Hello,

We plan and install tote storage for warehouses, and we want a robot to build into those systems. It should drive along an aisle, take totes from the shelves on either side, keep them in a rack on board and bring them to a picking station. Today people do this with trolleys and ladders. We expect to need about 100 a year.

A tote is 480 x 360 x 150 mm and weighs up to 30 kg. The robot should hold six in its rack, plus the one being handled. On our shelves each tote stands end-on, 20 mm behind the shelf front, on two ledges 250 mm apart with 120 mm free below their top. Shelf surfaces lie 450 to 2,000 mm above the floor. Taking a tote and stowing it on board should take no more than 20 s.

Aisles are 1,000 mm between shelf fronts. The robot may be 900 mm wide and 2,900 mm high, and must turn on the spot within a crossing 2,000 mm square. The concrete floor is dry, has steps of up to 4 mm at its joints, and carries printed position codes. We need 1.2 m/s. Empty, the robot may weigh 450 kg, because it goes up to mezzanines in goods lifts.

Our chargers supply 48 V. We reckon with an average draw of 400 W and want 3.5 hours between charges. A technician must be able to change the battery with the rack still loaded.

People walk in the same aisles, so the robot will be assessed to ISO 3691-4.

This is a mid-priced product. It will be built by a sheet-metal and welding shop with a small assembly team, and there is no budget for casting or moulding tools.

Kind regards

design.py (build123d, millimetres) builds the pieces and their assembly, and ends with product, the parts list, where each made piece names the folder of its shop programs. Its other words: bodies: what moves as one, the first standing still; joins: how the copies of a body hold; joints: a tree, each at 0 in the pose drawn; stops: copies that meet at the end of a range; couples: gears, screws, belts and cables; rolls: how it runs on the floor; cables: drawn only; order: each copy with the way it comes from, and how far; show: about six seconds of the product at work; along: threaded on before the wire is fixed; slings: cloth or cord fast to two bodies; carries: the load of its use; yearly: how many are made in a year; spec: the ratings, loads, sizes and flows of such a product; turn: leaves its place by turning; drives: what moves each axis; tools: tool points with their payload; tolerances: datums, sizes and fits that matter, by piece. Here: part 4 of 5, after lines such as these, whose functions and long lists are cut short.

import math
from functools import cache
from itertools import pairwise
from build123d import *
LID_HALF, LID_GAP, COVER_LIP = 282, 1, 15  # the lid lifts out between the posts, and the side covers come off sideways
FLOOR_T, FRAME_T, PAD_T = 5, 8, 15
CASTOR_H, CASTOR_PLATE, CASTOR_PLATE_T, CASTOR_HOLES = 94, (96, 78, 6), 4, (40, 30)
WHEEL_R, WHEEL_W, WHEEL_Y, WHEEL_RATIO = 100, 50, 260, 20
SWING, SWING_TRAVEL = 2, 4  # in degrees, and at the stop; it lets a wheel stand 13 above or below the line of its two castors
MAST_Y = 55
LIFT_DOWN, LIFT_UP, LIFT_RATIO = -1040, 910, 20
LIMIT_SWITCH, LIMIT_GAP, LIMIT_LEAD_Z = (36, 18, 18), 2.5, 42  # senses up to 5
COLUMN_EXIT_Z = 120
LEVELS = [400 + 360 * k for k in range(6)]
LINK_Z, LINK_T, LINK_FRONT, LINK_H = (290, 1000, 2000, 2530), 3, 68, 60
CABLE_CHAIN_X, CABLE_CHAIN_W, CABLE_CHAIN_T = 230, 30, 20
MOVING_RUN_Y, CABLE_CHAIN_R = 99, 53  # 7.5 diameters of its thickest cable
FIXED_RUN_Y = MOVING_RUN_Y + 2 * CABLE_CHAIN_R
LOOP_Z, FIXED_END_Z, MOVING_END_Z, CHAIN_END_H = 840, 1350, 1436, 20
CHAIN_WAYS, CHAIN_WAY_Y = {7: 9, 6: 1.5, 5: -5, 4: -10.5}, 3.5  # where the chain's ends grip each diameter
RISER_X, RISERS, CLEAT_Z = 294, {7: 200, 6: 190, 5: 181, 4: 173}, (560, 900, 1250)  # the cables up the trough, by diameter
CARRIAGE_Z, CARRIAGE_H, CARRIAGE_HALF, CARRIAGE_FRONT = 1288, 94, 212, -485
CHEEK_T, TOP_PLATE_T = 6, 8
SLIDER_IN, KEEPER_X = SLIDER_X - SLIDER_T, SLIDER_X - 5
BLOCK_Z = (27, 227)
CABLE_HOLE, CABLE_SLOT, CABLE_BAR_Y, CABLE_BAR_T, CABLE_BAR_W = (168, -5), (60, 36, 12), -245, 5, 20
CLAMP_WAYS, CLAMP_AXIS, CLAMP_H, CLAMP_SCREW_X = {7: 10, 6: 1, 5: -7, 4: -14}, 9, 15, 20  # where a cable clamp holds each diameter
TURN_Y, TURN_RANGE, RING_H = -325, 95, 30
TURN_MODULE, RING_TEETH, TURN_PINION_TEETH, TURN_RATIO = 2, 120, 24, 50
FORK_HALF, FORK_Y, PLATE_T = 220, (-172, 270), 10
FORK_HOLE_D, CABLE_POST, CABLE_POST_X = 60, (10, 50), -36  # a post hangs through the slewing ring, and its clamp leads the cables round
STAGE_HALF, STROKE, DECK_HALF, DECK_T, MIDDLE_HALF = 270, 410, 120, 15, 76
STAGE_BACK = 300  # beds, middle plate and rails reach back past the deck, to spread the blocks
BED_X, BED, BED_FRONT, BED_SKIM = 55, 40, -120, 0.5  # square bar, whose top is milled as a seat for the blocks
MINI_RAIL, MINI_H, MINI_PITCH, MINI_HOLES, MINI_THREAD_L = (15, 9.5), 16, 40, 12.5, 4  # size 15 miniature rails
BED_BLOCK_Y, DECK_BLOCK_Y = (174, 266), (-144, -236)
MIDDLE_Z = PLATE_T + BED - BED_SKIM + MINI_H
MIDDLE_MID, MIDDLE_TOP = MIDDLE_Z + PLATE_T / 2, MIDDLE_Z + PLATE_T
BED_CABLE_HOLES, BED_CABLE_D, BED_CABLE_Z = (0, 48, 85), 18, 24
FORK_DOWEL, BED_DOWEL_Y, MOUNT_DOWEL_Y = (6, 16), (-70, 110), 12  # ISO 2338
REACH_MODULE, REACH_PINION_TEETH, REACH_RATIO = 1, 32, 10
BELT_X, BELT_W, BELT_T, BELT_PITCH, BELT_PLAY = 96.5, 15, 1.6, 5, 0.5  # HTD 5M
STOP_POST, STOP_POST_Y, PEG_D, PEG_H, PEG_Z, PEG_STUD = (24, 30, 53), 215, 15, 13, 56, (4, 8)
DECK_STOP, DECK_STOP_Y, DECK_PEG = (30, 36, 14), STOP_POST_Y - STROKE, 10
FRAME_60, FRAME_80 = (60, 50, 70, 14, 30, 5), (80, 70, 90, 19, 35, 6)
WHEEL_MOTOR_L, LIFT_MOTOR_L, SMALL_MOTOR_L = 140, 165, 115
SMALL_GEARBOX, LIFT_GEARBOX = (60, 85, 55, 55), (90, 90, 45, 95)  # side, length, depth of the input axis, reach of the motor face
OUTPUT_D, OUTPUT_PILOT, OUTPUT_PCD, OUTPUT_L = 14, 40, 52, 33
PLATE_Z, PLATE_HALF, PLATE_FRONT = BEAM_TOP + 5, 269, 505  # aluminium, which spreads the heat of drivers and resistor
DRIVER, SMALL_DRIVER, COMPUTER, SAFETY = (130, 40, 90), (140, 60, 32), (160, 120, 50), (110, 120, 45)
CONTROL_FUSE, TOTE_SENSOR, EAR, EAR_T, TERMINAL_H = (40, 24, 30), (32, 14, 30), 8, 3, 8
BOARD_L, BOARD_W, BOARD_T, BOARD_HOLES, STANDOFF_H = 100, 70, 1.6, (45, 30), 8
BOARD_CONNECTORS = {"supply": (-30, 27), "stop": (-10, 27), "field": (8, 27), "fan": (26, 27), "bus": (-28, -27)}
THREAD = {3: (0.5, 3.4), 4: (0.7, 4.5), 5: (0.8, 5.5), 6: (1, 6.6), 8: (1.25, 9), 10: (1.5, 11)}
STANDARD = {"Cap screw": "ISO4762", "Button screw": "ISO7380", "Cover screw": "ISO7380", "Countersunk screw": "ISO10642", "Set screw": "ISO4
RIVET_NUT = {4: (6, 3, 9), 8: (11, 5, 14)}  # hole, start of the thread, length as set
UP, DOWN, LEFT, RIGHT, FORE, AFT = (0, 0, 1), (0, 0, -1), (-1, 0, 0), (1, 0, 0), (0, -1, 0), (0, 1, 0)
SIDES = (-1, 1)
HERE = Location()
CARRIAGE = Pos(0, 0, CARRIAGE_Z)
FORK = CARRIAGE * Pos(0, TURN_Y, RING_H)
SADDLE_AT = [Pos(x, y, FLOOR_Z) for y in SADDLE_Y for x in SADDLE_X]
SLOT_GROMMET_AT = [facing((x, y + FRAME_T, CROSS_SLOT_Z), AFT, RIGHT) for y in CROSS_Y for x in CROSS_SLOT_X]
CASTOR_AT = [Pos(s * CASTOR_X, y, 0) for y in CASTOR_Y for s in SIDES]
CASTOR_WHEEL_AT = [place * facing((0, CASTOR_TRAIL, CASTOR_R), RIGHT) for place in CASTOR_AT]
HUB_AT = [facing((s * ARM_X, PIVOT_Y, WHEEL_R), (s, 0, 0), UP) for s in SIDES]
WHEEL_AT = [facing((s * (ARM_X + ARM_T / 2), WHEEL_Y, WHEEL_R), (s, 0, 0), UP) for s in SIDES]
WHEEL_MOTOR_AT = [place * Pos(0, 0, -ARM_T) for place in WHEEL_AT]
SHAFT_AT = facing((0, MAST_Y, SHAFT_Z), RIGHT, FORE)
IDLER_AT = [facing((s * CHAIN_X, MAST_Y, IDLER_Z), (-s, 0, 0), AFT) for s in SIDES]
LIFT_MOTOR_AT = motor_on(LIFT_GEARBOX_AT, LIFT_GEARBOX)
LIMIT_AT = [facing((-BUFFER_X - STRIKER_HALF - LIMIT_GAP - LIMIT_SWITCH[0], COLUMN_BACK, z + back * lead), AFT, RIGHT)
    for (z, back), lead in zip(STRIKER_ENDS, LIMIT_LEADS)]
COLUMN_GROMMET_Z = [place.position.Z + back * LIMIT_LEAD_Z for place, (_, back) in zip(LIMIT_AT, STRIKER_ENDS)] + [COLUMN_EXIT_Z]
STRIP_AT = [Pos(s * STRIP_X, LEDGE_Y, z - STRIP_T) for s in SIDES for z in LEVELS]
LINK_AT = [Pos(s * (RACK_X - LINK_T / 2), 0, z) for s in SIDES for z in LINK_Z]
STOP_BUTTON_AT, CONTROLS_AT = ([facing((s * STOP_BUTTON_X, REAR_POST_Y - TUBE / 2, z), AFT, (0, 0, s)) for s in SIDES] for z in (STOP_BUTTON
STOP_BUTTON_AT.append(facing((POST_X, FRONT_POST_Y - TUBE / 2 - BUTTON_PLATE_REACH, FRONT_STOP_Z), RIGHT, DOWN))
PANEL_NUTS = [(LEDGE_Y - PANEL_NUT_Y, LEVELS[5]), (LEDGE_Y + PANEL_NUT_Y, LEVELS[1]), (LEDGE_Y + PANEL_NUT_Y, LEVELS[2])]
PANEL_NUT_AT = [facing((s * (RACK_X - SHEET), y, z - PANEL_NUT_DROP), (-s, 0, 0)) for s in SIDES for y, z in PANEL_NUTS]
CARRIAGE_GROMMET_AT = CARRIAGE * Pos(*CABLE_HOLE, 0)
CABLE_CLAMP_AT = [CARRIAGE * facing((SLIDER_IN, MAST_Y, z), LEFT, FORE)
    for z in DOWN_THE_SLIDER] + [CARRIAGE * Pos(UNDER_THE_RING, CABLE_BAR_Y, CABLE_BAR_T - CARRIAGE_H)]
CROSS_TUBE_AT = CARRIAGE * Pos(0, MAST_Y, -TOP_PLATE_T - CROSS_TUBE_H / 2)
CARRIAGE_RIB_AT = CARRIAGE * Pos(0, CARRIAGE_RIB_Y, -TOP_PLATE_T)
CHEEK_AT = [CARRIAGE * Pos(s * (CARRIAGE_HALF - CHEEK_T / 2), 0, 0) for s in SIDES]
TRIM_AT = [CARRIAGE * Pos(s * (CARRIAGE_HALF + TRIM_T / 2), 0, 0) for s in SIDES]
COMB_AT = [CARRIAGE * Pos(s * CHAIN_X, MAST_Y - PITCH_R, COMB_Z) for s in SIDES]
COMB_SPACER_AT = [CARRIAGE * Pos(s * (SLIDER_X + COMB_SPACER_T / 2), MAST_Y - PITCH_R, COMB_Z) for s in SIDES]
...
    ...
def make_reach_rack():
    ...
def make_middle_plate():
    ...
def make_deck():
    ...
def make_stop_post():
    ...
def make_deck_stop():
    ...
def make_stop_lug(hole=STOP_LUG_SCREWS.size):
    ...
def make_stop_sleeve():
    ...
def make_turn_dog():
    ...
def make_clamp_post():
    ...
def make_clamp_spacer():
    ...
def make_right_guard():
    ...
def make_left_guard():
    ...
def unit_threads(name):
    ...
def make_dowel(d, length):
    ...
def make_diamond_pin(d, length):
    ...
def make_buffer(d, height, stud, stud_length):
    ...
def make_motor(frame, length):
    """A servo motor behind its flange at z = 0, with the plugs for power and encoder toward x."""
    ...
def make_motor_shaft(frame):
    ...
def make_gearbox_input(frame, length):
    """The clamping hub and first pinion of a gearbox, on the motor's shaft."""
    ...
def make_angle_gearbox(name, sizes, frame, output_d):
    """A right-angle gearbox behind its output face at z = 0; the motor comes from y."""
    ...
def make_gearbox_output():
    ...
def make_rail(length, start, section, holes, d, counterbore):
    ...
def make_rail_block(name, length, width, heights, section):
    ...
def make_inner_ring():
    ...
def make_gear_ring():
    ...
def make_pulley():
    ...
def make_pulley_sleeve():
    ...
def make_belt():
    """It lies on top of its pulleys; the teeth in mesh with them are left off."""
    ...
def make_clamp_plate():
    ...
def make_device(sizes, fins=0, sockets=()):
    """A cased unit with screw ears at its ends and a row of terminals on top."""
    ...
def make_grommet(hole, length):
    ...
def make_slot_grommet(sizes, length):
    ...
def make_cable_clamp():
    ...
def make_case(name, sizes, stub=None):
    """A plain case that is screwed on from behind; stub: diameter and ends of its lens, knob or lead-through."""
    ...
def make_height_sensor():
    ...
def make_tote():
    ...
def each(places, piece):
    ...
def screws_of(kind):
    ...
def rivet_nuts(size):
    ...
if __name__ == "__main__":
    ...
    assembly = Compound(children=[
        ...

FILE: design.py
        CARRIAGE * make_cable_bar(),  # Cable bar-1
        CARRIAGE * make_cable_tray(),  # Cable tray-1
        *each(CABLE_CLAMP_AT + [FORK_CLAMP_AT], make_cable_clamp()),  # Cable clamp
        CARRIAGE_GROMMET_AT * make_slot_grommet(CABLE_SLOT, TOP_PLATE_T),  # Carriage grommet-1
        CROSS_TUBE_AT * make_cross_tube(),  # Cross tube-1
        *each(CHEEK_AT, make_carriage_arm()),  # Carriage arm
        CARRIAGE_RIB_AT * make_carriage_rib(),  # Carriage rib-1
        *each(TRIM_AT, make_arm_trim()),  # Arm trim
        CARRIAGE * make_carriage_plate(),  # Carriage plate-1
        CARRIAGE * make_carriage_face(),  # Carriage face-1
        CARRIAGE * make_face_recess(),  # Face recess-1
        *each(COMB_AT, make_chain_comb()),  # Chain comb
        *each(COMB_SPACER_AT, make_comb_spacer()),  # Comb spacer
        *each(KEEPER_AT, make_chain_keeper()),  # Chain keeper
        CARRIAGE * make_cable_chain_bracket(),  # Cable chain bracket-1
        HEIGHT_SENSOR_AT * make_height_sensor(),  # Height sensor-1
        *each(SMALL_DRIVER_AT, make_device(SMALL_DRIVER, 8)),  # Small driver
        TURN_GEARBOX_AT * make_angle_gearbox("Turn gearbox", SMALL_GEARBOX, FRAME_60, OUTPUT_D + 3),  # Turn gearbox-1
        TURN_GEARBOX_AT * make_gearbox_output(),  # Turn gearbox output-1
        TURN_MOTOR_AT * make_gearbox_input(FRAME_60, 46),  # Turn gearbox input-1
        TURN_MOTOR_AT * make_motor(FRAME_60, SMALL_MOTOR_L),  # Turn motor-1
        TURN_MOTOR_AT * make_motor_shaft(FRAME_60),  # Turn motor shaft-1
        TURN_GEARBOX_AT * make_turn_pinion(),  # Turn pinion-1
        RING_AT * make_inner_ring(),  # Slewing inner ring-1
        RING_AT * make_gear_ring(),  # Slewing gear ring-1

        FORK * make_fork_base(),  # Fork base-1
        FORK_GROMMET_AT * make_grommet(FORK_HOLE_D, PLATE_T),  # Fork grommet-1
        CABLE_POST_AT * make_cable_post(),  # Cable post-1
        *each(FORK_DOWEL_AT, make_dowel(*FORK_DOWEL)),  # Fork dowel
        *each(DIAMOND_PIN_AT, make_diamond_pin(*FORK_DOWEL)),  # Diamond pin
        DOG_AT * make_turn_dog(),  # Turn dog-1
        *each(BED_AT, make_bed()),  # Bed
        *each(BED_GROMMET_AT, make_grommet(BED_CABLE_D, BED)),  # Bed grommet
        FORK * make_reach_mount(),  # Reach mount-1
        REACH_GEARBOX_AT * make_angle_gearbox("Reach gearbox", SMALL_GEARBOX, FRAME_60, OUTPUT_D + 3),  # Reach gearbox-1
        REACH_GEARBOX_AT * make_gearbox_output(),  # Reach gearbox output-1
        REACH_MOTOR_AT * make_gearbox_input(FRAME_60, 46),  # Reach gearbox input-1
        REACH_MOTOR_AT * make_motor(FRAME_60, SMALL_MOTOR_L),  # Reach motor-1
        REACH_MOTOR_AT * make_motor_shaft(FRAME_60),  # Reach motor shaft-1
        REACH_GEARBOX_AT * make_reach_pinion(),  # Reach pinion-1
        FORK * make_reach_rack(),  # Reach rack-1
        FORK * make_middle_plate(),  # Middle plate-1
        FORK * make_deck(),  # Deck-1
        *each(MINI_RAIL_AT, make_rail(STAGE_HALF + STAGE_BACK, -(STAGE_HALF + STAGE_BACK) / 2, MINI_RAIL, MINI_RAIL_HOLES, 3.5, (6, 5))),  # Fork rail
        *each(MINI_BLOCK_AT, make_rail_block("Fork rail block", 60, 32, (4, MINI_H), MINI_RAIL)),  # Fork rail block
        STOP_POST_AT * make_stop_post(),  # Stop post-1
        *each(PEG_AT, make_buffer(PEG_D, PEG_H, *PEG_STUD)),  # Stop peg
        *each(STOP_LUG_AT, make_stop_lug()),  # Stop lug
        *each(STOP_SLEEVE_AT, make_stop_sleeve()),  # Stop sleeve
        DECK_STOP_AT * make_deck_stop(),  # Deck stop-1
        *each(DECK_PEG_AT, make_buffer(DECK_PEG, DECK_PEG, *PEG_STUD)),  # Deck peg
        *each(PULLEY_AT, make_pulley()),  # Belt pulley
        *each(PULLEY_AT, make_pulley_sleeve()),  # Pulley sleeve
        FORK * make_belt(),  # Belt-1
        *each(CLAMP_AT, make_clamp_plate()),  # Clamp plate
        CLAMP_AT[0] * make_clamp_post(),  # Clamp post-1
        CLAMP_AT[1] * make_clamp_spacer(),  # Clamp spacer-1
        FORK * make_left_guard(),  # Left guard-1
        FORK * make_right_guard(),  # Right guard-1
        FORK_CAMERA_AT * make_case("Fork camera", (40, 34, 20)),  # Fork camera-1
        TOTE_SENSOR_AT * make_device(TOTE_SENSOR),  # Tote sensor-1
        HOME_SENSOR_AT * make_device(TOTE_SENSOR),  # Home sensor-1
        REFLECTOR_AT * make_case("Reflector", (20, 10, 1)),  # Reflector-1
        *each(TOTE_AT, make_tote()),  # Tote

        *rivet_nuts(4),  # Rivet nut M4x9
        *rivet_nuts(8),  # Rivet nut M8x14
        *screws_of("Button screw M4x6"),  # Button screw M4x6
        *screws_of("Button screw M4x10"),  # Button screw M4x10
        *screws_of("Button screw M4x16"),  # Button screw M4x16
        *screws_of("Button screw M4x25"),  # Button screw M4x25
        *screws_of("Button screw M5x10"),  # Button screw M5x10
        *screws_of("Cap screw M3x6"),  # Cap screw M3x6
        *screws_of("Cap screw M3x8"),  # Cap screw M3x8
        *screws_of("Cap screw M3x12"),  # Cap screw M3x12

        *screws_of("Cap screw M3x25"),  # Cap screw M3x25
        *screws_of("Cap screw M4x8"),  # Cap screw M4x8
        *screws_of("Cap screw M4x10"),  # Cap screw M4x10
        *screws_of("Cap screw M4x12"),  # Cap screw M4x12
        *screws_of("Cap screw M4x16"),  # Cap screw M4x16
        *screws_of("Cap screw M4x20"),  # Cap screw M4x20
        *screws_of("Cap screw M5x12"),  # Cap screw M5x12
        *screws_of("Cap screw M5x16"),  # Cap screw M5x16
        *screws_of("Cap screw M5x20"),  # Cap screw M5x20
        *screws_of("Cap screw M5x25"),  # Cap screw M5x25
        *screws_of("Cap screw M5x40"),  # Cap screw M5x40
        *screws_of("Cap screw M6x20"),  # Cap screw M6x20
        *screws_of("Cap screw M6x25"),  # Cap screw M6x25
        *screws_of("Cap screw M6x35"),  # Cap screw M6x35
        *screws_of("Cap screw M6x40"),  # Cap screw M6x40
        *screws_of("Cap screw M8x12"),  # Cap screw M8x12
        *screws_of("Cap screw M8x20"),  # Cap screw M8x20
        *screws_of("Cap screw M8x25"),  # Cap screw M8x25
        *screws_of("Cap screw M8x50"),  # Cap screw M8x50
        *screws_of("Cap screw M10x25"),  # Cap screw M10x25
        *screws_of("Cap screw M10x35"),  # Cap screw M10x35
        *screws_of("Countersunk screw M3x18"),  # Countersunk screw M3x18
        *screws_of("Countersunk screw M3x20"),  # Countersunk screw M3x20
        *screws_of("Countersunk screw M5x20"),  # Countersunk screw M5x20
        *screws_of("Cover screw M4x6"),  # Cover screw M4x6
        *screws_of("Cover screw M4x10"),  # Cover screw M4x10
        *screws_of("Cover screw M5x10"),  # Cover screw M5x10
        *screws_of("Set screw M4x5"),  # Set screw M4x5
        *screws_of("Set screw M5x20"),  # Set screw M5x20
        *screws_of("Set screw M6x6"),  # Set screw M6x6
    ])


# ---------------------------------------------------------------- product

ORANGE, GREY, DARK = "#e07a10 paint", "#808388 paint", "#3a3c40 paint"
S235, DC01, C45, ALUMINIUM = "mild steel S235", "steel DC01", "steel C45", "aluminium 6061-T6"


def copies(name, *numbers):
    return [f"{name}-{k}" for k in numbers or (1,)]


def first(*names):
    return [f"{name}-1" for name in names]


def both(name):
    return copies(name, 1, 2)


def made(material, finish, *names):
    return {name: {"folder": name.lower().replace(" ", "_"), "material": material, "finish": finish} for name in names}


def stud(size, length):
    return {"male": True, "d": size, "pitch": THREAD[size][0], "from": [0, 0, 0], "to": [0, 0, -length]}


def bought(what, finish, grams, material="steel", studs=(), **words):
    """The pieces of one bought unit; grams gives each its mass."""

    def at(spot, depth):
        return [round(c, 3) for c in (spot * Pos(0, 0, -depth)).position]

    pieces = {}
    for name, mass in grams.items():
        threads = [{"male": False, "d": size, "pitch": THREAD[size][0], "from": at(spot, start), "to": at(spot, end)}
            for size, spot, start, end in unit_threads(name)]
        threads += studs
        pieces[name] = {"bought": what, "material": material, "finish": finish, "grams": mass, **words, **({"threads": threads} if threads else {})}
    return pieces


PIECES = {
    **made(S235, DARK, "Floor plate", "Side member", "Cross member", "Front beam", "Rear beam", "Mast pad", "Gearbox plate", "Post lug", "Gusset",
        "Swing arm", "Arm hub", "Castor pad", "Swing stop"),
    **made(C45, "blackened steel", "Pivot axle", "Lift shaft", "Idler axle", "Turn pinion", "Reach pinion", "Reach rack", "Chain comb"),
    **made(C45, "blackened steel", "Stop post", "Stop lug", "Stop sleeve", "Deck stop", "Turn dog", "Tension block"),
    **made("rubber NBR", "black rubber", "Rubber stop", "Grip strip"),
    **made(DC01, ORANGE, "Front deck", "Deck well", "Front skirt", "Rear cover", "Left side cover", "Right side cover", "Rear panel", "Carriage face",
        "Face recess"),
    **made("aluminium 5052-H32", ORANGE, "Upper panel", "Lower panel", "Roof"),
    **made("galvanised steel DX51D", "zinc steel", "Scanner bracket", "Camera bracket", "Cable chain bracket"),
    **made(S235, GREY, "Left column", "Right column", "Mast foot", "Bottom beam", "Left front post", "Right front post", "Left rear post", "Right rear post"),
    **made(S235, GREY, "Top beam", "Left roof rail", "Right roof rail", "Rear rail", "Link plate", "Cross tube", "Carriage arm", "Carriage plate"),
    **made(S235, GREY, "Left slider", "Right slider", "Column cap", "Buffer lug", "Post foot", "Button plate", "Striker", "Striker bar", "Turn stop", "Cable bar"),
    **made(DC01, GREY, "Ledge", "Left guide", "Right guide", "Cable trough", "Flank bracket", "Arm trim"),
    **made("aluminium 5052-H32", "aluminium", "Cable tray"),
    **made(S235, "blackened steel", "Comb spacer", "Chain keeper", "Post shim", "Link shim"),
    **made("acetal (POM)", "black plastic", "Battery guide"),
    **made(S235, "steel", "Nut bar"),
    **made(ALUMINIUM, "black paint", "Fork base", "Bed", "Reach mount", "Middle plate"),
    **made(ALUMINIUM, "aluminium", "Electrical plate", "Deck", "Clamp post", "Clamp spacer", "Cable post"),
    **made("stainless steel 304", "stainless steel", "Left guard", "Right guard", "Block shim"),
    **made(S235, GREY, "Carriage rib"),
    **made("FR4", "green", "IO board"),

    **bought("twin-wheel swivel castor 75 mm, 94 high, 250 kg", "zinc steel", {"Castor plate": 430, "Castor fork": 300, "Castor wheel": 470}),
    **bought("flanged plain bush 30 x 34 x 26, ISO 3547", "bronze", {"Bush": 53}, "phosphor bronze"),
    **bought("large washer 10.5 x 40 x 3", "zinc steel", {"Axle washer": 28}),
    **bought("washer DIN 440 M8", "zinc steel", {"Idler washer": 13}),
    **bought("washer DIN 7349 M8", "zinc steel", {"Link washer": 9}),
    **bought("washer DIN 7349 M6", "zinc steel", {"Post washer": 4.6}),
    **bought("planetary hub gearbox 20:1, 80 N m, 4 kN on its sealed bearings", "steel",
        {"Hub gearbox": 2500, "Hub gearbox output": 2400, "Hub gearbox input": 140}),
    **bought("servo motor 48 V 400 W 1.27 N m, 60 flange, with 1.8 N m brake and absolute encoder", "black paint",
        {"Wheel motor": 1950, "Wheel motor shaft": 60}),
    **bought("drive wheel 200 x 50, polyurethane on a steel rim", "zinc steel", {"Wheel rim": 2900}),
    **bought("drive wheel 200 x 50, polyurethane on a steel rim", "#b03a20 rubber", {"Tyre": 520}, "TPU"),  # the tread is cast polyurethane
    **bought("diamond locating pin, shank 6 f7 x 10, head 5.9 x 6, hardened and ground", "steel", {"Diamond pin": 3}),
    **bought("key DIN 6885 A 8 x 7 x 22", "steel", {"Sprocket key": 9}),
    **bought("key DIN 6885 A 8 x 7 x 56", "steel", {"Gearbox key": 24}),
    **bought("flange bearing unit UCF205", "#27503c paint", {"Flange bearing": 700, "Flange bearing insert": 110}),
    **bought("sprocket 08B-1, 17 teeth, hardened, bore 25 with keyway", "blackened steel", {"Drive sprocket": 330}),
    **bought("idler sprocket 08B-1, 17 teeth, on a sealed 6204 ball bearing", "blackened steel", {"Idler sprocket": 230, "Idler inner ring": 35}),
    **bought("roller chain 08B-1, 402 links", "blackened steel", {"Lift chain": 3550}),
    **bought("right-angle hollow-shaft gearbox 20:1, 150 N m", "steel", {"Lift gearbox": 4600, "Lift gearbox output": 520, "Lift gearbox input": 280}),
    **bought("servo motor 48 V 750 W 2.39 N m, 80 flange, with 5 N m brake and absolute encoder", "black paint", {"Lift motor": 3600, "Lift motor shaft": 120}),
    **bought("profile rail guide, size 20", "steel", {"Lift rail": 5030, "Lift rail block": 300}),
    **bought("miniature profile rail guide, size 15", "steel", {"Fork rail": 600, "Fork rail block": 92}),
    **bought("rubber buffer 25 x 20 with M8 stud", "black rubber", {"Buffer": 22}, "rubber NR", [stud(8, 8)]),
    **bought("rubber buffer 15 x 13 with M4 stud", "black rubber", {"Stop peg": 5}, "rubber NR", [stud(*PEG_STUD)]),
    **bought("rubber buffer 10 x 10 with M4 stud", "black rubber", {"Deck peg": 3}, "rubber NR", [stud(*PEG_STUD)]),
    **bought("right-angle planetary gearbox 50:1, 44 N m", "steel", {"Turn gearbox": 1600, "Turn gearbox output": 170, "Turn gearbox input": 110}),
    **bought("servo motor 48 V 200 W 0.64 N m, 60 flange, with 1.3 N m brake and absolute encoder", "black paint",
             {"Turn motor": 1340, "Turn motor shaft": 60, "Reach motor": 1340, "Reach motor shaft": 60}),
    **bought("sealed four-point slewing ring bearing 244 x 110 x 31.5, module 2, 120 teeth", "blackened steel",
        {"Slewing inner ring": 2750, "Slewing gear ring": 4200}),
    **bought("right-angle planetary gearbox 10:1, 25 N m", "steel", {"Reach gearbox": 1400, "Reach gearbox output": 170, "Reach gearbox input": 110}),
    **bought("toothed tension pulley HTD 5M, 15 teeth, with ball bearings on an eccentric sleeve", "aluminium", {"Belt pulley": 25, "Pulley sleeve": 25}),
    **bought("toothed belt HTD 5M, 1100 long, 15 wide", "black rubber", {"Belt": 65}, "TPU"),
    **bought("belt clamp plate HTD 5M, 15 wide", "aluminium", {"Clamp plate": 13}, ALUMINIUM),
    **bought("cable chain 30 x 20, radius 53", "black plastic", {"Cable chain": 300}, "PA6", flexible=True),  # its links are hinged, not bent
    **bought("cable chain 30 x 20, radius 53", "black plastic", {"Cable chain end": 20, "Cable chain moving end": 20}, "PA6"),

    **bought("LiFePO4 battery 48 V 30 Ah with protection, thermistors and management on CAN", "black paint", {"Battery": 14500}),
    **bought("battery docking socket 48 V 120 A, floating, with signal plug", "black plastic", {"Battery socket": 200, "Socket signal plug": 3}, "PA6"),
    **bought("battery docking socket 48 V 120 A, floating, with signal plug", "copper", {"Socket contact": 6}, "copper"),
    **bought("grommet for a 12 hole", "black rubber", {"Grommet": 0.5}, "rubber EPDM"),
    **bought("sleeve grommet 12 x 7", "black rubber", {"Foot grommet": 0.7}, "rubber EPDM"),
    **bought("edge protection strip, laid in a 100 x 30 slot", "black rubber", {"Slot grommet": 5}, "rubber EPDM"),
    **bought("edge protection strip, laid in a 60 x 36 slot", "black rubber", {"Carriage grommet": 4}, "rubber EPDM"),
    **bought("grommet for a 60 hole", "black rubber", {"Fork grommet": 4}, "rubber EPDM"),
    **bought("four-way cable clamp", "black plastic", {"Cable clamp": 9}, "PA6"),
    **bought("self-adhesive loom saddle 104 x 14, with cable ties", "black plastic", {"Loom saddle": 14}, "PA6"),
    **bought("anti-reflective glass disc 80 x 4", "clear", {"Camera pane": 50}, "glass"),
    **bought("sleeve grommet 18 x 40", "black rubber", {"Bed grommet": 3}, "rubber EPDM"),
    **bought("self-adhesive four-way cable cleat", "black plastic", {"Cable cleat": 6}, "PA6"),
    **bought("self-adhesive cable clip for a 5 mm lead", "black plastic", {"Cable clip": 3}, "PA6"),
    **bought("fuse 80 A 58 V in holder", "black plastic", {"Main fuse": 90}, "PA6"),
    **bought("fuse 10 A 58 V in holder", "black plastic", {"Control fuse": 30}, "PA6"),
    **bought("isolator switch 48 V 100 A", "red plastic", {"Isolator": 220}, "PA6"),
    **bought("contactor 48 V 100 A with precharge, coil 24 V", "black plastic", {"Contactor": 400}, "PA6"),
    **bought("fused distribution terminal block 48 V 100 A", "grey plastic", {"Terminal block": 220}, "PA6"),
    **bought("servo driver 48 V 20 A, 60 A peak, CAN, safe torque off, own brake supply, encoder output", "black paint", {"Servo driver": 560}, ALUMINIUM),
    **bought("servo driver 48 V 8 A, 24 A peak, CAN, safe torque off, own brake supply, sensor inputs", "black paint", {"Small driver": 330}, ALUMINIUM),
    **bought("braking resistor 5 ohm 150 W", "aluminium", {"Braking resistor": 260}, ALUMINIUM),
    **bought("DC converter 48 V to 24 V 10 A with fused outputs", "aluminium", {"Converter": 420}, ALUMINIUM),
    **bought("fanless navigation computer 24 V 35 W with radio and CAN", "black paint", {"Computer": 1200}, ALUMINIUM),
    **bought("safety controller 24 V 10 W with speed monitor and delayed relay outputs", "yellow plastic", {"Safety controller": 560}, "PC"),
    **bought("safety laser scanner 24 V 4 W", "black plastic", {"Safety scanner": 330}, "PC"),
    **bought("floor code camera 24 V 5 W with ring light", "black paint", {"Floor camera": 220}, ALUMINIUM),
    **bought("tote code camera 24 V 3 W", "black paint", {"Fork camera": 70}, ALUMINIUM),
    **bought("optical tote sensor 24 V 0.5 W", "black plastic", {"Tote sensor": 25}, "ABS"),
    **bought("retro-reflective sensor 24 V 0.5 W", "black plastic", {"Home sensor": 25}, "ABS"),
    **bought("self-adhesive reflector 20 x 10", "white plastic", {"Reflector": 0.3}, "acrylic"),
    **bought("optical height sensor 24 V 2 W", "#e07a10 plastic", {"Height sensor": 80}, "ABS"),
    **bought("inductive limit switch 18 x 18 x 36, 5 mm range, 24 V 0.3 W", "black plastic", {"Limit switch": 35}, "ABS"),
    **bought("charging contact plate 60 V 40 A", "brass", {"Charging contacts": 180}, "brass C360"),
    **bought("radio antenna 2.4 and 5 GHz", "black plastic", {"Antenna": 40}, "ABS"),
    **bought("fan 60 x 25, 24 V 2 W", "black plastic", {"Fan": 60}, "PBT-GF30"),
    **bought("emergency stop button, two break contacts 24 V, in its box", "yellow plastic", {"Stop box": 110}, "PC"),
    **bought("emergency stop button, two break contacts 24 V, in its box", "red plastic", {"Stop button": 25}, "PC"),
    **bought("control box with reset button and three-way key switch 24 V", "grey plastic", {"Control box": 170}, "PC"),
    **bought("signal lamp, LED in three colours, 24 V 2 W", "white plastic", {"Signal lamp": 140}, "PC"),
    **bought("hexagon standoff M3 x 8, male and female", "brass", {"Standoff": 2}, "brass C360", [stud(3, FLOOR_T)]),
    **bought("stacking tote 480 x 360 x 150", "#1240b0 plastic", {"Tote": 1200}, "PP", prop=True),

    "Dowel": {"bought": "ISO2338 8x24"},
    "Fork dowel": {"bought": f"ISO2338 {FORK_DOWEL[0]}x{FORK_DOWEL[1]}"},
    "Bearing nut": {"bought": "ISO7040 M10"},
    **{f"Rivet nut M{size}x{length}": {"bought": f"rivet nut M{size}, knurled, with small head", "material": "steel", "finish": "zinc steel", "grams": grams,
                                       "threads": [{"male": False, "d": size, "pitch": THREAD[size][0], "from": [0, 0, -thread], "to": [0, 0, -length]}]}
       for (size, (_, thread, length)), grams in zip(RIVET_NUT.items(), (1, 5))},
    "Clinch nut M4": {"bought": "CLINCH M4"},
    "Clinch nut M5": {"bought": "CLINCH M5"},
    # Screws in metal are fitted with medium thread lock; none is used in plastics.
    **{s.kind: {"bought": f"{STANDARD[s.kind.split(' M')[0]]} M{s.size}x{s.length}", **({"finish": ORANGE} if s.kind.startswith("Cover") else {})}
        for s in Screws.sets},
}

HANDS = ("left", "right")
SIDE_NAMES = ("Left", "Right")
CORNERS = range(1, 5)
SADDLES = copies("Loom saddle", *range(1, len(SADDLE_AT) + 1))
CLAMPS, SLOT_GROMMETS = copies("Cable clamp", 1, 2, 3), copies("Slot grommet", *range(1, len(SLOT_GROMMET_AT) + 1))
BEARING_NUTS, DECK_STRIPS = copies("Bearing nut", *range(1, len(BEARING_NUT_AT) + 1)), copies("Grip strip", len(STRIP_AT) + 1, len(STRIP_AT) + 2)
BED_GROMMETS, CLEATS = copies("Bed grommet", *range(1, len(BED_GROMMET_AT) + 1)), copies("Cable cleat", 1, 2, 3)
FORK_DOWELS, DIAMOND_PINS, SLIDERS = copies("Fork dowel", *CORNERS), copies("Diamond pin", *CORNERS), first("Left slider", "Right slider")
CHAIN_ENDS = first("Cable chain end", "Cable chain moving end")

BODIES = {
    "base": first("Floor plate"),
    **{f"{hand} arm": [f"{name}-{k}" for name in ("Swing arm", "Arm hub", "Castor pad", "Hub gearbox", "Wheel motor")]
        + copies("Bush", 2 * k - 1, 2 * k) + copies("Castor plate", k + 2) for k, hand in enumerate(HANDS, 1)},
    **{f"{hand} wheel": [f"{name}-{k}" for name in ("Hub gearbox output", "Wheel rim", "Tyre")] for k, hand in enumerate(HANDS, 1)},
    **{f"{hand} rotor": [f"Wheel motor shaft-{k}", f"Hub gearbox input-{k}"] for k, hand in enumerate(HANDS, 1)},
    **{f"{hand} idler": [f"Idler sprocket-{k}"] for k, hand in enumerate(HANDS, 1)},
    **{f"castor fork {k}": [f"Castor fork-{k}"] for k in CORNERS},
    **{f"castor wheel {k}": [f"Castor wheel-{k}"] for k in CORNERS},
    "lift shaft": first("Lift shaft", "Gearbox key", "Lift gearbox output") + both("Sprocket key") + both("Drive sprocket") + both("Flange bearing insert"),
    "lift rotor": first("Lift motor shaft", "Lift gearbox input"),
    "carriage": first("Carriage plate", "Cross tube", "Carriage face", "Face recess", "Cable chain bracket", "Height sensor", "Small driver",
        "Turn gearbox", "Turn motor", "Slewing inner ring")
    + SLIDERS + both("Carriage arm") + both("Chain comb") + both("Comb spacer") + both("Chain keeper") + copies("Lift rail block", *CORNERS)
        + copies("Buffer", 5, 6) + [CHAIN_ENDS[1], "Limit switch-4"]
    + both("Striker") + both("Striker bar") + both("Turn stop") + both("Arm trim") + copies("Block shim", *CORNERS)
    + first("Carriage rib", "Cable bar", "Cable tray", "Carriage grommet") + CLAMPS,
    "turn pinion": first("Turn pinion", "Turn gearbox output"),
    "turn rotor": first("Turn motor shaft", "Turn gearbox input"),
    "fork": first("Fork base", "Slewing gear ring", "Reach mount", "Reach gearbox", "Reach motor", "Stop post", "Clamp post", "Clamp plate",
        "Left guard", "Right guard", "Fork camera", "Tote sensor", "Home sensor", "Fork grommet", "Cable post") + ["Cable clamp-4"]
    + both("Bed") + copies("Fork rail block", *CORNERS) + BED_GROMMETS + FORK_DOWELS + DIAMOND_PINS + both("Stop peg") + ["Turn dog-1", "Small driver-2"],
    "reach pinion": first("Reach pinion", "Reach gearbox output"),
    "reach rotor": first("Reach motor shaft", "Reach gearbox input"),
    "middle": first("Middle plate", "Reach rack", "Belt") + copies("Fork rail", *CORNERS) + both("Stop lug") + both("Stop sleeve") + both("Pulley sleeve"),
    "front pulley": ["Belt pulley-1"],
    "rear pulley": ["Belt pulley-2"],
    "deck": first("Deck", "Clamp spacer", "Deck stop", "Reflector", "Tote") + copies("Fork rail block", 5, 6, 7, 8) + both("Deck peg") + DECK_STRIPS
    + ["Clamp plate-2"],
}
for screws in Screws.sets:
    for row, body in zip(screws.names, screws.bodies):
        BODIES[body] += row


def joined(how, piece, others):
    return [[piece, other, how] for other in others]


LEDGES = [[f"Ledge-{len(LEVELS) * side + k + 1}" for k in range(len(LEVELS))] for side in (0, 1)]
LINKS = [[f"Link plate-{len(LINK_Z) * side + k + 1}" for k in range(len(LINK_Z))] for side in (0, 1)]
GUIDES = [copies(f"{side} guide", *range(1, len(LEVELS) + 1)) for side in SIDE_NAMES]
STRIPS = [[ledge.replace("Ledge", "Grip strip") for ledge in row] for row in LEDGES]
PANEL_NUT_NAMES = copies("Clinch nut M4", *range(1, len(PANEL_NUT_AT) + 1))
FLANGE_NUT_NAMES = copies("Clinch nut M4", *[len(PANEL_NUT_AT) + k for k in CORNERS])
BATTERY_NUT_NAMES = copies("Clinch nut M5", *CORNERS)

# Plate and tube are MIG welded, the covers TIG welded and ground, the guides and flank brackets spot welded to their ledges, and the trims to the arms.
JOINS = [
    *joined("weld", "Floor plate-1", both("Side member") + both("Cross member") + both("Mast pad") + first("Gearbox plate")),
    *joined("glue", "Floor plate-1", first("Camera pane") + SADDLES),
    *joined("weld", "Front beam-1", copies("Gusset", 1, 3)),
    *joined("weld", "Rear beam-1", both("Post lug") + copies("Gusset", 2, 4)),
    *joined("weld", "Carriage plate-1", both("Carriage arm") + both("Turn stop") + first("Cross tube")),
    *joined("weld", "Carriage rib-1", both("Carriage arm") + first("Carriage plate")),
    *joined("weld", "Cable bar-1", both("Carriage arm")),
    *joined("weld", "Cross tube-1", both("Carriage arm") + SLIDERS),
    *joined("press", "Rear panel-1", BATTERY_NUT_NAMES + FLANGE_NUT_NAMES),
    *joined("weld", "Front deck-1", first("Front skirt", "Deck well")),
    ["Carriage face-1", "Face recess-1", "weld"],
    *joined("snap", "Cable chain-1", CHAIN_ENDS),
    *joined("glue", "Cable trough-1", CLEATS),
    *joined("press", "Bed-1", BED_GROMMETS[:3]),
    *joined("press", "Bed-2", BED_GROMMETS[3:]),
    *joined("press", "Cross member-1", SLOT_GROMMETS[:3]),
    *joined("press", "Cross member-2", SLOT_GROMMETS[3:]),
    *joined("press", "Fork base-1", FORK_DOWELS + first("Fork grommet")),
    *joined("glue", "Fork base-1", DIAMOND_PINS),
    *joined("press", "Right front post-1", copies("Grommet", 6, 7)),
    ["Right front post-1", "Button plate-3", "weld"],
    *joined("press", "Left column-1", copies("Grommet", 3, 4, 5)),
    ["Carriage plate-1", "Carriage grommet-1", "press"],
    *joined("crimp", "Right front post-1", TROUGH_NUTS.names[0]),
    *joined("glue", "Deck-1", DECK_STRIPS + first("Reflector")),
    *joined("rests", "Tote-1", DECK_STRIPS),
    *joined("rests", "Tote-2", [row[3] for row in STRIPS]),
]
for k, side in enumerate(SIDE_NAMES):
    n, front, rear, rail = k + 1, f"{side} front post-1", f"{side} rear post-1", f"{side} roof rail-1"
    JOINS += joined("weld", f"Side member-{n}",
        both("Cross member") + first("Front beam", "Rear beam") + [f"Mast pad-{n}", f"Swing stop-{n}"] + copies("Gusset", 2 * n - 1, 2 * n))
    JOINS += joined("glue", f"Swing stop-{n}", copies("Rubber stop", n, n + 2))
    JOINS += [[f"Striker-{n}", f"Striker bar-{n}", "weld"], [f"Carriage arm-{n}", f"Arm trim-{n}", "weld"], [LEDGES[k][0], f"Flank bracket-{n}", "weld"]]
    JOINS += joined("weld", f"Swing arm-{n}", [f"Arm hub-{n}", f"Castor pad-{n}"]) + joined("press", f"Arm hub-{n}", copies("Bush", 2 * n - 1, 2 * n))
    JOINS += joined("weld", f"{side} column-1", [f"Mast foot-{n}"] + copies("Buffer lug", 2 * n - 1, 2 * n)) + [[SLIDERS[k], f"Striker-{n}", "weld"]]
    JOINS += joined("press", f"Mast pad-{n}", copies("Dowel", 2 * n - 1, 2 * n)) + joined("crimp", f"{side} column-1", LINK_NUTS.names[k] + SILL_NUTS.names[k])
    JOINS += joined("crimp", front, FRONT_POST_NUTS.names[k]) + joined("crimp", rear, REAR_POST_NUTS.names[k]) + joined("crimp", rail,
        ROOF_NUTS.names[k] + BAND_NUTS.names[k])
    JOINS += joined("weld", front, LEDGES[k] + LINKS[k] + first("Top beam")) + joined("weld", rail, [rear, "Top beam-1", "Rear rail-1"])
    JOINS += joined("weld", rear, LEDGES[k] + [f"Post foot-{n}"] + copies("Button plate", n, n + 3))
    JOINS += [[rear, f"Grommet-{n}", "press"], [f"Post foot-{n}", f"Foot grommet-{n}", "press"], [front, f"Cable clip-{n}", "glue"]]
    JOINS += [[ledge, guide, "weld"] for ledge, guide in zip(LEDGES[k], GUIDES[k])] + [[ledge, strip, "glue"] for ledge, strip in zip(LEDGES[k], STRIPS[k])]
    JOINS += [[LEDGES[k][LEVELS.index(z)], nut, "press"] for (_, z), nut in zip(PANEL_NUTS, PANEL_NUT_NAMES[k * len(PANEL_NUTS):])]


def point(place):
    return [round(c, 3) for c in place.position]


def z_of(place):
    return [round(c, 6) for c in place.z_axis.direction]


def hinge(name, on, moves, place, axis=None, **words):
    return {"name": name, "type": "hinge", "on": on, "moves": moves, "at": point(place), "axis": list(axis or z_of(place)), **words}


def slide(name, on, moves, place, axis, travel, **words):
    return {"name": name, "type": "slide", "on": on, "moves": moves, "at": point(place), "axis": list(axis), "range": travel, **words}


JOINTS = [
    *[hinge(f"{hand} swing", "base", f"{hand} arm", place, RIGHT, range=[-SWING, SWING]) for hand, place in zip(HANDS, HUB_AT)],
    *[hinge(f"{hand} wheel", f"{hand} arm", f"{hand} wheel", place * Pos(0, 0, 40), RIGHT) for hand, place in zip(HANDS, WHEEL_AT)],
    *[hinge(f"{hand} rotor", f"{hand} arm", f"{hand} rotor", place, RIGHT) for hand, place in zip(HANDS, WHEEL_MOTOR_AT)],
    *[hinge(f"castor swivel {k}", on, f"castor fork {k}", place * Pos(0, 0, CASTOR_H - 12)) for k, on, place in zip(CORNERS, CASTOR_SCREWS.bodies, CASTOR_AT)],
    *[hinge(f"castor wheel {k}", f"castor fork {k}", f"castor wheel {k}", place) for k, place in zip(CORNERS, CASTOR_WHEEL_AT)],
    slide("lift", "base", "carriage", Pos(0, MAST_Y, CARRIAGE_Z + sum(BLOCK_Z) / 2), UP, [LIFT_DOWN, LIFT_UP]),
    hinge("lift shaft", "base", "lift shaft", SHAFT_AT, RIGHT),
    hinge("lift rotor", "base", "lift rotor", LIFT_MOTOR_AT),
    *[hinge(f"{hand} idler", "base", f"{hand} idler", place, RIGHT) for hand, place in zip(HANDS, IDLER_AT)],
    hinge("turn", "carriage", "fork", RING_AT * Pos(0, 0, RING_H / 2), range=[-TURN_RANGE, TURN_RANGE]),
    hinge("turn pinion", "carriage", "turn pinion", TURN_GEARBOX_AT),
    hinge("turn rotor", "carriage", "turn rotor", TURN_MOTOR_AT),
    # The controller lets the fork out at a turn of 90 either way, or at 0 before a level of the rack; between them it would meet a column
    slide("reach", "fork", "middle", FORK * Pos(0, sum(BED_BLOCK_Y) / 2, MIDDLE_Z), AFT, [0, STROKE], after={"turn": 90}),
    hinge("reach pinion", "fork", "reach pinion", REACH_GEARBOX_AT),
    hinge("reach rotor", "fork", "reach rotor", REACH_MOTOR_AT),
    hinge("front pulley", "middle", "front pulley", PULLEY_AT[0] * Pos(0, 0, BELT_X - MIDDLE_HALF)),
    hinge("rear pulley", "middle", "rear pulley", PULLEY_AT[1] * Pos(0, 0, BELT_X - MIDDLE_HALF)),
    slide("deck", "middle", "deck", FORK * Pos(0, sum(DECK_BLOCK_Y) / 2, MIDDLE_TOP), AFT, [0, STROKE]),
]

STOPS = [
    *[{"joint": f"{hand} swing", "at": s * SWING, "between": [f"Swing arm-{k}", f"Rubber stop-{k + 1 + s}"]} for k, hand in enumerate(HANDS, 1)
        for s in SIDES],
    {"joint": "lift", "at": LIFT_DOWN, "between": ["Striker bar-1", "Buffer-1"]},
    {"joint": "lift", "at": LIFT_UP, "between": ["Striker-1", "Buffer-2"]},
    {"joint": "reach", "at": 0, "between": ["Stop sleeve-2", "Stop peg-2"]},
    {"joint": "reach", "at": STROKE, "between": ["Stop sleeve-1", "Stop peg-1"]},
    {"joint": "deck", "at": 0, "between": ["Deck peg-1", "Stop lug-1"]},
    {"joint": "deck", "at": STROKE, "between": ["Deck peg-2", "Stop lug-2"]},
]


def geared(rotor, drive, ratio, gearbox, k=1):
    return {"follows": rotor, "drive": drive, "ratio": ratio, "between": [f"{gearbox} input-{k}", f"{gearbox} output-{k}"], "unit": True}


# Each couple is written from the axis back to its motor; the force runs the other way
COUPLES = [
    *[geared(f"{hand} rotor", f"{hand} wheel", WHEEL_RATIO, "Hub gearbox", k) for k, hand in enumerate(HANDS, 1)],
    *[{"follows": "lift shaft", "drive": "lift", "between": [f"Drive sprocket-{k}", f"Chain comb-{k}"], "belt": f"Lift chain-{k}"} for k in (1, 2)],
    *[{"follows": f"{hand} idler", "drive": "lift shaft", "between": [f"Idler sprocket-{k}", f"Drive sprocket-{k}"], "belt": f"Lift chain-{k}"}
        for k, hand in enumerate(HANDS, 1)],
    geared("lift rotor", "lift shaft", LIFT_RATIO, "Lift gearbox"),
    {"follows": "turn pinion", "drive": "turn", "ratio": -RING_TEETH / TURN_PINION_TEETH, "between": ["Turn pinion-1", "Slewing gear ring-1"]},
    geared("turn rotor", "turn pinion", TURN_RATIO, "Turn gearbox"),
    {"follows": "reach pinion", "drive": "reach", "ratio": -360 / (math.pi * REACH_MODULE * REACH_PINION_TEETH), "between": ["Reach pinion-1", "Reach rack-1"]},
    geared("reach rotor", "reach pinion", REACH_RATIO, "Reach gearbox"),
    {"follows": "rear pulley", "drive": "reach", "between": ["Belt pulley-2", "Clamp plate-1"], "belt": "Belt-1"},
    {"follows": "front pulley", "drive": "rear pulley", "between": ["Belt pulley-1", "Belt pulley-2"], "belt": "Belt-1"},
    {"follows": "deck", "drive": "rear pulley", "between": ["Clamp plate-2", "Belt pulley-2"], "belt": "Belt-1"},
]

DRIVES = [
    *[{"joint": f"{hand} wheel", "by": [f"Wheel motor-{k}", f"Wheel motor shaft-{k}"], "rated": 24, "peak": 70, "speed": 860, "brake": True}
        for k, hand in enumerate(HANDS, 1)],
    {"joint": "lift", "by": first("Lift motor", "Lift motor shaft"), "rated": 1300, "peak": 3900, "speed": 500, "brake": True},
    {"joint": "turn", "by": first("Turn motor", "Turn motor shaft"), "rated": 100, "peak": 200, "speed": 60, "brake": True},
    {"joint": "reach", "by": first("Reach motor", "Reach motor shaft"), "rated": 380, "peak": 1100, "speed": 500, "brake": True},
]


# ---------------------------------------------------------------- order of assembly


def put(names, way=UP, travel=300):
    return {"put": [names] if isinstance(names, str) else list(names), "from": list(way), "travel": travel}


def group(name, *steps):
    return {"group": name, "steps": list(steps)}


def start(*names):
    return {"put": list(names)}


def along(names, *path):
    return {"put": [names] if isinstance(names, str) else list(names), "path": [list(move) for move in path]}


def drive_in(*sets, row=None, then=None):
    """Steps that drive screws home, one for each way that they point; then: the move that brings them in front of their holes."""
    steps = []
    for screws in sets:
        ways = {}
        for k, (names, places) in enumerate(zip(screws.names, screws.rows)):
            if row is None or k in row:
                ways.setdefault(tuple(z_of(places[0])), []).extend(names)
        out = screws.length + 2
        steps += [along(names, [c * out for c in way], then) if then else put(names, way, out) for way, names in ways.items()]
    return steps


def outward(name, travel=300, sign=1):
    return [put(f"{name}-{k}", (sign * s, 0, 0), travel) for k, s in enumerate(SIDES, 1)]


def motor_onto(motor, place, screws, k=1):
    return [put([f"{motor}-{k}", f"{motor} shaft-{k}"], [-c for c in z_of(place)], 100), *drive_in(screws, row=[k - 1])]


def gearbox_parts(name, k=1):
    return [f"{name}-{k}", f"{name} output-{k}", f"{name} input-{k}"]


def castor_on(k):
    return [put([f"Castor {part}-{k + 1}" for part in ("plate", "fork", "wheel")], (SIDES[k % 2], 0, 0), 150), *drive_in(CASTOR_SCREWS, row=[k])]


def wheel_unit(k):
    out, back, n = (SIDES[k], 0, 0), (-SIDES[k], 0, 0), k + 1
    return [
        group(
            f"{HANDS[k]} wheel unit",
            start(f"Swing arm-{n}"),
            put(f"Arm hub-{n}", out, 100),
            put(f"Castor pad-{n}", DOWN, 30),
            put(f"Bush-{2 * n - 1}", back, 30),
            put(f"Bush-{2 * n}", out, 30),
            put(gearbox_parts("Hub gearbox", n), out, 100),
            *drive_in(HUB_GEARBOX_SCREWS, row=[k]),
            *motor_onto("Wheel motor", WHEEL_MOTOR_AT[k], WHEEL_MOTOR_SCREWS, n),
            put([f"Wheel rim-{n}", f"Tyre-{n}"], out, 100),
            *drive_in(RIM_SCREWS, row=[k]),
            *castor_on(k + 2),
        ),
        put(f"@{HANDS[k]} wheel unit", out, 300),
    ]


def column(k):
    inward, n, side = (-SIDES[k], 0, 0), k + 1, SIDE_NAMES[k]
    return [
        group(
            f"{HANDS[k]} column",
            start(f"Mast foot-{n}"),
            put(f"{side} column-1"),
            put(copies("Buffer lug", 2 * n - 1, 2 * n), AFT, 50),
            *drive_in(LINK_NUTS, SILL_NUTS, row=[k]),
            put(f"Nut bar-{n}", UP, 2450),
            put(f"Lift rail-{n}", inward, 50),
            *drive_in(RAIL_SCREWS, row=[k]),
            put(f"Lift rail block-{2 * n - 1}", UP, 1400),
            put(f"Lift rail block-{2 * n}", UP, 1200),
            put(f"Buffer-{2 * n - 1}", UP, 30),
            put(f"Buffer-{2 * n}", DOWN, 30),
            put(f"Tension block-{n}", UP, 100),
            put(f"Column cap-{n}", UP, 30),
            *drive_in(JACK_SCREWS, row=[k]),
            put(f"Idler axle-{n}", inward, 50),
            put([f"Idler sprocket-{n}", f"Idler inner ring-{n}"], inward, 30),
            put(f"Idler washer-{n}", inward, 30),
            *drive_in(IDLER_SCREWS, row=[k]),
        ),
        put(f"@{HANDS[k]} column", (SIDES[k], 0, 0), 200),
    ]


CHASSIS = [
    start("Floor plate-1"),
    put(both("Side member")),
    put(both("Cross member")),
    put(first("Front beam", "Rear beam", "Gearbox plate")),
    *outward("Mast pad"),
    *outward("Swing stop"),
    put(both("Post lug")),
    put(both("Gusset"), LEFT),
    put(copies("Gusset", 3, 4), RIGHT),
    put(SLOT_GROMMETS, AFT, 12),
    put(first("Camera pane") + SADDLES),
    put(both("Rubber stop"), DOWN, 20),
    put(copies("Rubber stop", 3, 4), UP, 20),
    *castor_on(0),
    *castor_on(1),
    put("Pivot axle-1", RIGHT, 700),
    *drive_in(AXLE_SET_SCREWS),
]

# The chassis stands on trestles until the arms have been slid onto the axle and over their stops.
WHEEL_UNITS = [
    *wheel_unit(0),
    *wheel_unit(1),
    *outward("Axle washer", 30),
    *drive_in(AXLE_SCREWS),
]

LIFT_DRIVE = [
    group(
        "lift drive",
        start("Lift shaft-1"),
        put("Gearbox key-1", FORE, 20),
        put(gearbox_parts("Lift gearbox"), RIGHT),
        *motor_onto("Lift motor", LIFT_MOTOR_AT, LIFT_MOTOR_SCREWS),
        *[put([f"Flange bearing-{k}", f"Flange bearing insert-{k}"], (s, 0, 0), 100) for k, s in enumerate(SIDES, 1)],
        put(both("Sprocket key"), FORE, 20),
    ),
    put("@lift drive"),
    *drive_in(BEARING_SCREWS),
    put(BEARING_NUTS[:4], RIGHT, 15),
    put(BEARING_NUTS[4:], LEFT, 15),
    *drive_in(LIFT_GEARBOX_SCREWS, BEARING_SET_SCREWS, HOLLOW_SHAFT_SCREW),
    *outward("Drive sprocket", 60),
    *[along(names, (0, -40, 0), (0, 0, 200)) for names in SPROCKET_SET_SCREWS.names],
]

ELECTRICS = [
    put(first("Computer", "Safety controller") + copies("Standoff", *CORNERS)),
    put("IO board-1"),
    *drive_in(*FLOOR_DEVICE_SCREWS, BOARD_SCREWS),
    group("front scanner", start("Scanner bracket-1"), put("Safety scanner-1"), *drive_in(FRONT_SCANNER_SCREWS)),
    put("@front scanner", FORE, 100),
    put("Camera bracket-1"),
    *drive_in(SCANNER_FOOT_SCREWS, CAMERA_FOOT_SCREWS),
    put("Floor camera-1"),
    *drive_in(CAMERA_SCREWS),
    put("Electrical plate-1"),
    *drive_in(PLATE_SCREWS),
    put(
        copies("Servo driver", 1, 2, 3) + copies("Contactor", 1, 2, 3) + first("Terminal block", "Braking resistor", "Converter", "Main fuse", "Control fuse"),
    ),
    put(first("Battery socket", "Socket signal plug") + both("Socket contact")),
    put(both("Battery guide")),
    *drive_in(*PLATE_DEVICE_SCREWS, BATTERY_GUIDE_SCREWS),
]

MAST = [
    *column(0),
    *column(1),
    *drive_in(FOOT_SCREWS, row=[0], then=(-100, 0, 0)),
    *drive_in(FOOT_SCREWS, row=[1], then=(100, 0, 0)),
    along("Bottom beam-1", (0, 0, 120), (0, 900, 0)),
    *drive_in(SILL_SCREWS),
    put(both("Limit switch") + copies("Grommet", 3, 4, 5), AFT, 20),
    put("Limit switch-3", UP, 20),
    *drive_in(LIMIT_SCREWS, row=[0, 1, 2]),
]

CARRIAGE_STEPS = [
    group("carriage face", start("Carriage face-1"), put("Face recess-1", AFT, 60)),
    group("turn drive", start(*gearbox_parts("Turn gearbox")), *motor_onto("Turn motor", TURN_MOTOR_AT, TURN_MOTOR_SCREWS)),
    group(
        "carriage",
        start("Cross tube-1"),
        *[put(slider, (s, 0, 0), 50) for slider, s in zip(SLIDERS, SIDES)],
        put(both("Carriage arm"), FORE, 50),
        put("Carriage plate-1"),
        put("Carriage rib-1", DOWN, 100),
        put("Cable bar-1", DOWN, 30),
        *outward("Arm trim", 30),
        put(both("Striker") + both("Turn stop"), UP, 30),
        put(both("Striker bar"), AFT, 50),
        *outward("Comb spacer", 30),
        *outward("Chain comb", 30),
        *drive_in(COMB_SCREWS),
        put("@turn drive", DOWN, 150),
        *drive_in(TURN_GEARBOX_SCREWS),
        put("Turn pinion-1", UP, 50),
        *drive_in(TURN_PINION_SCREW),
        *[put(f"Buffer-{k}", z_of(place), 20) for k, place in zip((5, 6), TURN_BUFFER_AT)],
        put(["Carriage grommet-1", "Limit switch-4"], UP, 20),
        *drive_in(LIMIT_SCREWS, row=[3]),
        along(CLAMPS[2], (0, 0, 2), (0, 30, 0), (0, 0, -60)),
        put(CABLE_CLAMP_SCREWS.names[2], UP, 100),
        put("Small driver-1", DOWN, 120),
        *drive_in(SMALL_DRIVER_SCREWS, row=[0]),
        put("@carriage face", FORE, 80),
        *drive_in(FACE_SCREWS),
    ),
    {**put("@carriage", FORE, 700), "aside": {name: [0, 0, 100] for name in copies("Lift rail block", 2, 4)}},  # slid up, to let the striker bars pass
    put(copies("Block shim", *CORNERS), FORE, 90),
    *drive_in(BLOCK_SCREWS),
    put(copies("Dowel", *CORNERS), UP, 30),
    put(CLAMPS[:2], LEFT, 30),
    *drive_in(CABLE_CLAMP_SCREWS, row=[0, 1]),
    put("Height sensor-1", RIGHT, 50),
    *drive_in(HEIGHT_SENSOR_SCREWS),
    put("Cable chain bracket-1", LEFT, 60),
    *drive_in(CHAIN_BRACKET_SCREWS, then=(-100, 0, 0)),
    {"put": both("Lift chain"), "in_place": "threaded"},
    put(both("Chain keeper"), FORE, 50),
    *drive_in(KEEPER_SCREWS),
]

FORK_STEPS = [
    group(
        "stages",
        start("Middle plate-1"),
        put(both("Fork rail"), DOWN, 30),
        put(copies("Fork rail", 3, 4), UP, 30),
        *drive_in(MINI_RAIL_SCREWS),
        put(copies("Fork rail block", 1, 3), AFT, 150),
        put(copies("Fork rail block", 2, 4), AFT, 100),
        put(copies("Fork rail block", 5, 7), FORE, 150),
        put(copies("Fork rail block", 6, 8), FORE, 100),
        put(both("Stop sleeve"), DOWN, 50),
        put(both("Stop lug"), UP, 30),
        *drive_in(STOP_LUG_SCREWS),
        put("Reach rack-1", LEFT, 30),
        *drive_in(RACK_SCREWS),
        *[put([f"Belt pulley-{k}", f"Pulley sleeve-{k}"], RIGHT, 40) for k in (1, 2)],
        *drive_in(PULLEY_SCREWS),
        {"put": ["Belt-1"], "in_place": "threaded"},
        put("Clamp plate-1", RIGHT, 60),
        put("Clamp post-1", DOWN, 30),
        *drive_in(BED_CLAMP_SCREWS, then=(30, 0, 0)),
        group(
            "deck",
            start("Deck-1"),
            put(DECK_STRIPS, UP, 30),
            put(first("Deck stop", "Reflector"), DOWN, 30),
            *drive_in(DECK_STOP_SCREWS),
            put("Deck peg-1", FORE, 20),
            put("Deck peg-2", AFT, 20),
        ),
        put("@deck", UP, 60),
        *drive_in(DECK_BLOCK_SCREWS),
        put(["Clamp spacer-1"], RIGHT, 60),
        put(["Clamp plate-2"], RIGHT, 60),
        *drive_in(DECK_CLAMP_SCREWS),
    ),
    group(
        "reach drive",
        start("Reach mount-1"),
        put(gearbox_parts("Reach gearbox"), LEFT, 60),
        *drive_in(REACH_GEARBOX_SCREWS),
        *motor_onto("Reach motor", REACH_MOTOR_AT, REACH_MOTOR_SCREWS),
        put("Reach pinion-1", RIGHT, 40),
        *drive_in(REACH_PINION_SCREW),
    ),
    group(
        "fork",
        start("Fork base-1"),
        put(FORK_DOWELS + DIAMOND_PINS, UP, 30),
        put(first("Slewing gear ring", "Slewing inner ring") + ["Turn dog-1"], DOWN, 50),
        put("Fork grommet-1", UP, 20),
        put("Cable post-1", DOWN, 50),
        *drive_in(OUTER_RING_SCREWS, DOG_SCREW, CABLE_POST_SCREWS),
        put(both("Bed") + first("Stop post", "Fork camera", "Tote sensor", "Home sensor") + ["Small driver-2"]),
        put("Stop peg-1", FORE, 20),
        put("Stop peg-2", AFT, 20),
        put(BED_GROMMETS[:3], LEFT, 60),
        put(BED_GROMMETS[3:], RIGHT, 44),
        put("@reach drive"),
        *drive_in(BED_SCREWS, STOP_POST_SCREWS, FORK_CAMERA_SCREWS, TOTE_SENSOR_SCREWS, MOUNT_SCREWS),
        *drive_in(SMALL_DRIVER_SCREWS, row=[1]),
        put("@stages"),
        *drive_in(BED_BLOCK_SCREWS, CLAMP_POST_SCREWS),
        put(first("Left guard", "Right guard")),
        *drive_in(GUARD_SCREWS),
    ),
    put("@fork"),
    *drive_in(INNER_RING_SCREWS, then=(0, 0, -100)),
    put("Cable clamp-4", DOWN, 30),
    *drive_in(FORK_CLAMP_SCREWS, then=(0, 0, -100)),
    put("Cable tray-1", DOWN, 50),
    *drive_in(TRAY_SCREWS),
]

RACK = [
    group(
        "rack",
        start("Top beam-1"),
        put(first("Left front post", "Right front post"), DOWN),
        put(first("Left roof rail", "Right roof rail"), AFT),
        put("Rear rail-1", AFT),
        put(first("Left rear post", "Right rear post"), DOWN),
        put(both("Post foot"), DOWN, 30),
        put(LINKS[0] + LINKS[1] + copies("Button plate", 1, 2, 3, 4, 5), FORE, 100),
        put(LEDGES[0], LEFT),
        put(LEDGES[1], RIGHT),
        put(GUIDES[0] + GUIDES[1], UP, 60),
        put(both("Flank bracket"), DOWN, 50),
        put(PANEL_NUT_NAMES[:3], RIGHT, 10),
        put(PANEL_NUT_NAMES[3:], LEFT, 10),
        *drive_in(FRONT_POST_NUTS, REAR_POST_NUTS, BAND_NUTS, ROOF_NUTS, TROUGH_NUTS),
        put(STRIPS[0] + STRIPS[1], UP, 60),
        *outward("Grommet", 30, -1),
        *outward("Cable clip", 30, -1),
        put(both("Foot grommet"), DOWN, 20),
        put(copies("Grommet", 6, 7), FORE, 10),
        *[put(f"Safety scanner-{k}", [-c for c in z_of(place)], 120) for k, place in enumerate(FLANK_SCANNER_AT, 3)],
        *drive_in(FLANK_SCANNER_SCREWS),
    ),
    along("@rack", (0, 0, 60), (0, 1000, 0)),
    *[along(shim, (0, -60, 0), (s * 200, 0, 0)) for shim, s in zip(both("Post shim"), SIDES)],
    put(copies("Link shim", *range(1, len(LINK_AT) + 1)), FORE, 80),
    put(copies("Post washer", *CORNERS), UP, 10),
    *[put([f"Link washer-{k * len(row) + n + 1}" for n in range(len(row))], (s, 0, 0), 10) for k, (s, row) in enumerate(zip(SIDES, LINK_SCREWS.rows))],
    *drive_in(LUG_SCREWS, LINK_SCREWS),
    group("trough", start("Cable trough-1"), put(CLEATS, FORE, 40)),
    along("@trough", (0, -30, 0), (-260, 0, 0), (0, 900, 0)),
    *drive_in(TROUGH_SCREWS, then=(-150, 0, 0)),
    {"put": ["Cable chain-1"], "in_place": "threaded"},
    *[along(end, (0, 0, 30), (-CABLE_CHAIN_X, 0, 0), (0, 900, 0)) for end in CHAIN_ENDS],
    *drive_in(CHAIN_END_SCREWS),
    *[put([f"Stop box-{k}", f"Stop button-{k}"], z_of(place), 100) for k, place in enumerate(STOP_BUTTON_AT, 1)],
    put(first("Signal lamp", "Control box"), AFT, 100),
    *drive_in(STOP_BUTTON_SCREWS),
]

COVERS = [
    *outward("Upper panel", 50),
    *outward("Lower panel", 50),
    put("Roof-1"),
    *drive_in(FRONT_POST_SCREWS, REAR_POST_SCREWS, BAND_SCREWS, LEDGE_SCREWS, ROOF_SCREWS),
    group("front cover", start("Front deck-1"), put(first("Front skirt", "Deck well"), DOWN)),
    along("@front cover", (0, 0, 150), (0, -700, 0)),
    *drive_in(FRONT_COVER_SCREWS),
    group(
        "rear panel",
        start("Rear panel-1"),
        put(FLANGE_NUT_NAMES, DOWN, 10),
        put(BATTERY_NUT_NAMES + first("Isolator", "Fan"), FORE, 80),
        put(first("Charging contacts", "Antenna") + ["Safety scanner-2"], AFT, 80),
        *drive_in(REAR_SCANNER_SCREWS, CHARGER_SCREWS, ANTENNA_SCREWS, ISOLATOR_SCREWS, FAN_SCREWS),
    ),
    put("@rear panel", AFT),
    *drive_in(REAR_PANEL_SCREWS),
    *[put(f"{side} side cover-1", (s, 0, 0), 150) for side, s in zip(SIDE_NAMES, SIDES)],
    along("Rear cover-1", (0, 0, COVER_LIP + 5), (0, 750, 0)),
    *drive_in(REAR_COVER_SCREWS, COVER_TOP_SCREWS, DECK_EDGE_SCREWS, LID_SCREWS),
    put("Battery-1", AFT, 400),
    *drive_in(BATTERY_SCREWS),
    put("Tote-1"),
    along("Tote-2", (0, 0, 50), (0, 700, 0)),
]


# ---------------------------------------------------------------- cables

LANE_Z, HIGH_LANE_Z = 48, 62  # the looms run through the slots of the cross members
LOOP_FRONT, LOOP_LEFT, LOOP_LEAD = 92, 140, 20  # how far the service loop lies from the turn axis, and runs straight out of its clamps


def cable(d, colour, *route):
    """A cable through corner points, bent at a little over three diameters or at the radius that ends a point; a body's name stands before its points."""
    body, stations, through = "base", [], []
    for item in route:
        if isinstance(item, str):
            body = item
        else:
            origin = {"carriage": CARRIAGE, "fork": FORK}.get(body, HERE).position
            stations.append((body, origin + Vector(item[:3]), item[3] if len(item) > 3 else 3.1 * d))
    for k, (body, corner, radius) in enumerate(stations):
        ways = [(b[1] - a[1]).normalized() for a, b in pairwise(stations[max(k - 1, 0):k + 2])]
        reach = radius * math.tan(math.radians(ways[0].get_angle(ways[-1])) / 2)
        for way, sign in zip(ways, SIDES if reach > 0.01 else (0,)):
            through.append([body, [round(c, 1) for c in corner + way * (sign * reach)], [round(c, 3) for c in way]])
    return {"d": d, "finish": f"{colour} rubber", "through": through}


def top_of(sizes):
    return PLATE_Z + sizes[2] + TERMINAL_H


def to_board(connector, height=HIGH_LANE_Z):
    """Down into a connector of the input and output board."""
    x, y, z = (BOARD_AT * Pos(*BOARD_CONNECTORS[connector], BOARD_T)).position
    return [(x, y, height), (x, y, z)]


def riser(d, foot, over):
    """Up the trough, and over and down through the fixed end of the cable chain."""
    x, y = CABLE_CHAIN_X + CHAIN_WAYS[d], FIXED_RUN_Y - CHAIN_WAY_Y
    return [(RISER_X, RISERS[d], foot), (RISER_X, RISERS[d], FIXED_END_Z + over), (x, y, FIXED_END_Z + over), (x, y, FIXED_END_Z - CHAIN_END_H)]


def down_the_column(k, x, out):
    """From a limit switch into the left column, and out again above its foot."""
    (back, face, z), entry, inside = LIMIT_AT[k].position, COLUMN_GROMMET_Z[k], MAST_Y + 15 - 8 * k
    middle, y = face + LIMIT_SWITCH[2] / 2, face + 21
    return [(back, middle, z), (back - 12, middle, z), (back - 12, y, (z + entry) / 2), (x, y, entry), (x, inside, entry),
        (x, inside, COLUMN_EXIT_Z), (x, out, COLUMN_EXIT_Z)]


def down_the_slider(d, down, y, under):
    """Up through the cable chain's moving end, down through the clamps on the right slider, and through the carriage plate."""
    x, run, held, lane = CABLE_CHAIN_X + CHAIN_WAYS[d], MOVING_RUN_Y + CHAIN_WAY_Y, SLIDER_IN - CLAMP_AXIS, MAST_Y - CLAMP_WAYS[d]
    return ["carriage", (x, run, CHAIN_TOP - CHAIN_END_H), (x, run, 230), (x, lane, 230), (held, lane, 186), (held, lane, 24), (down, y, 24), (down, y, under)]
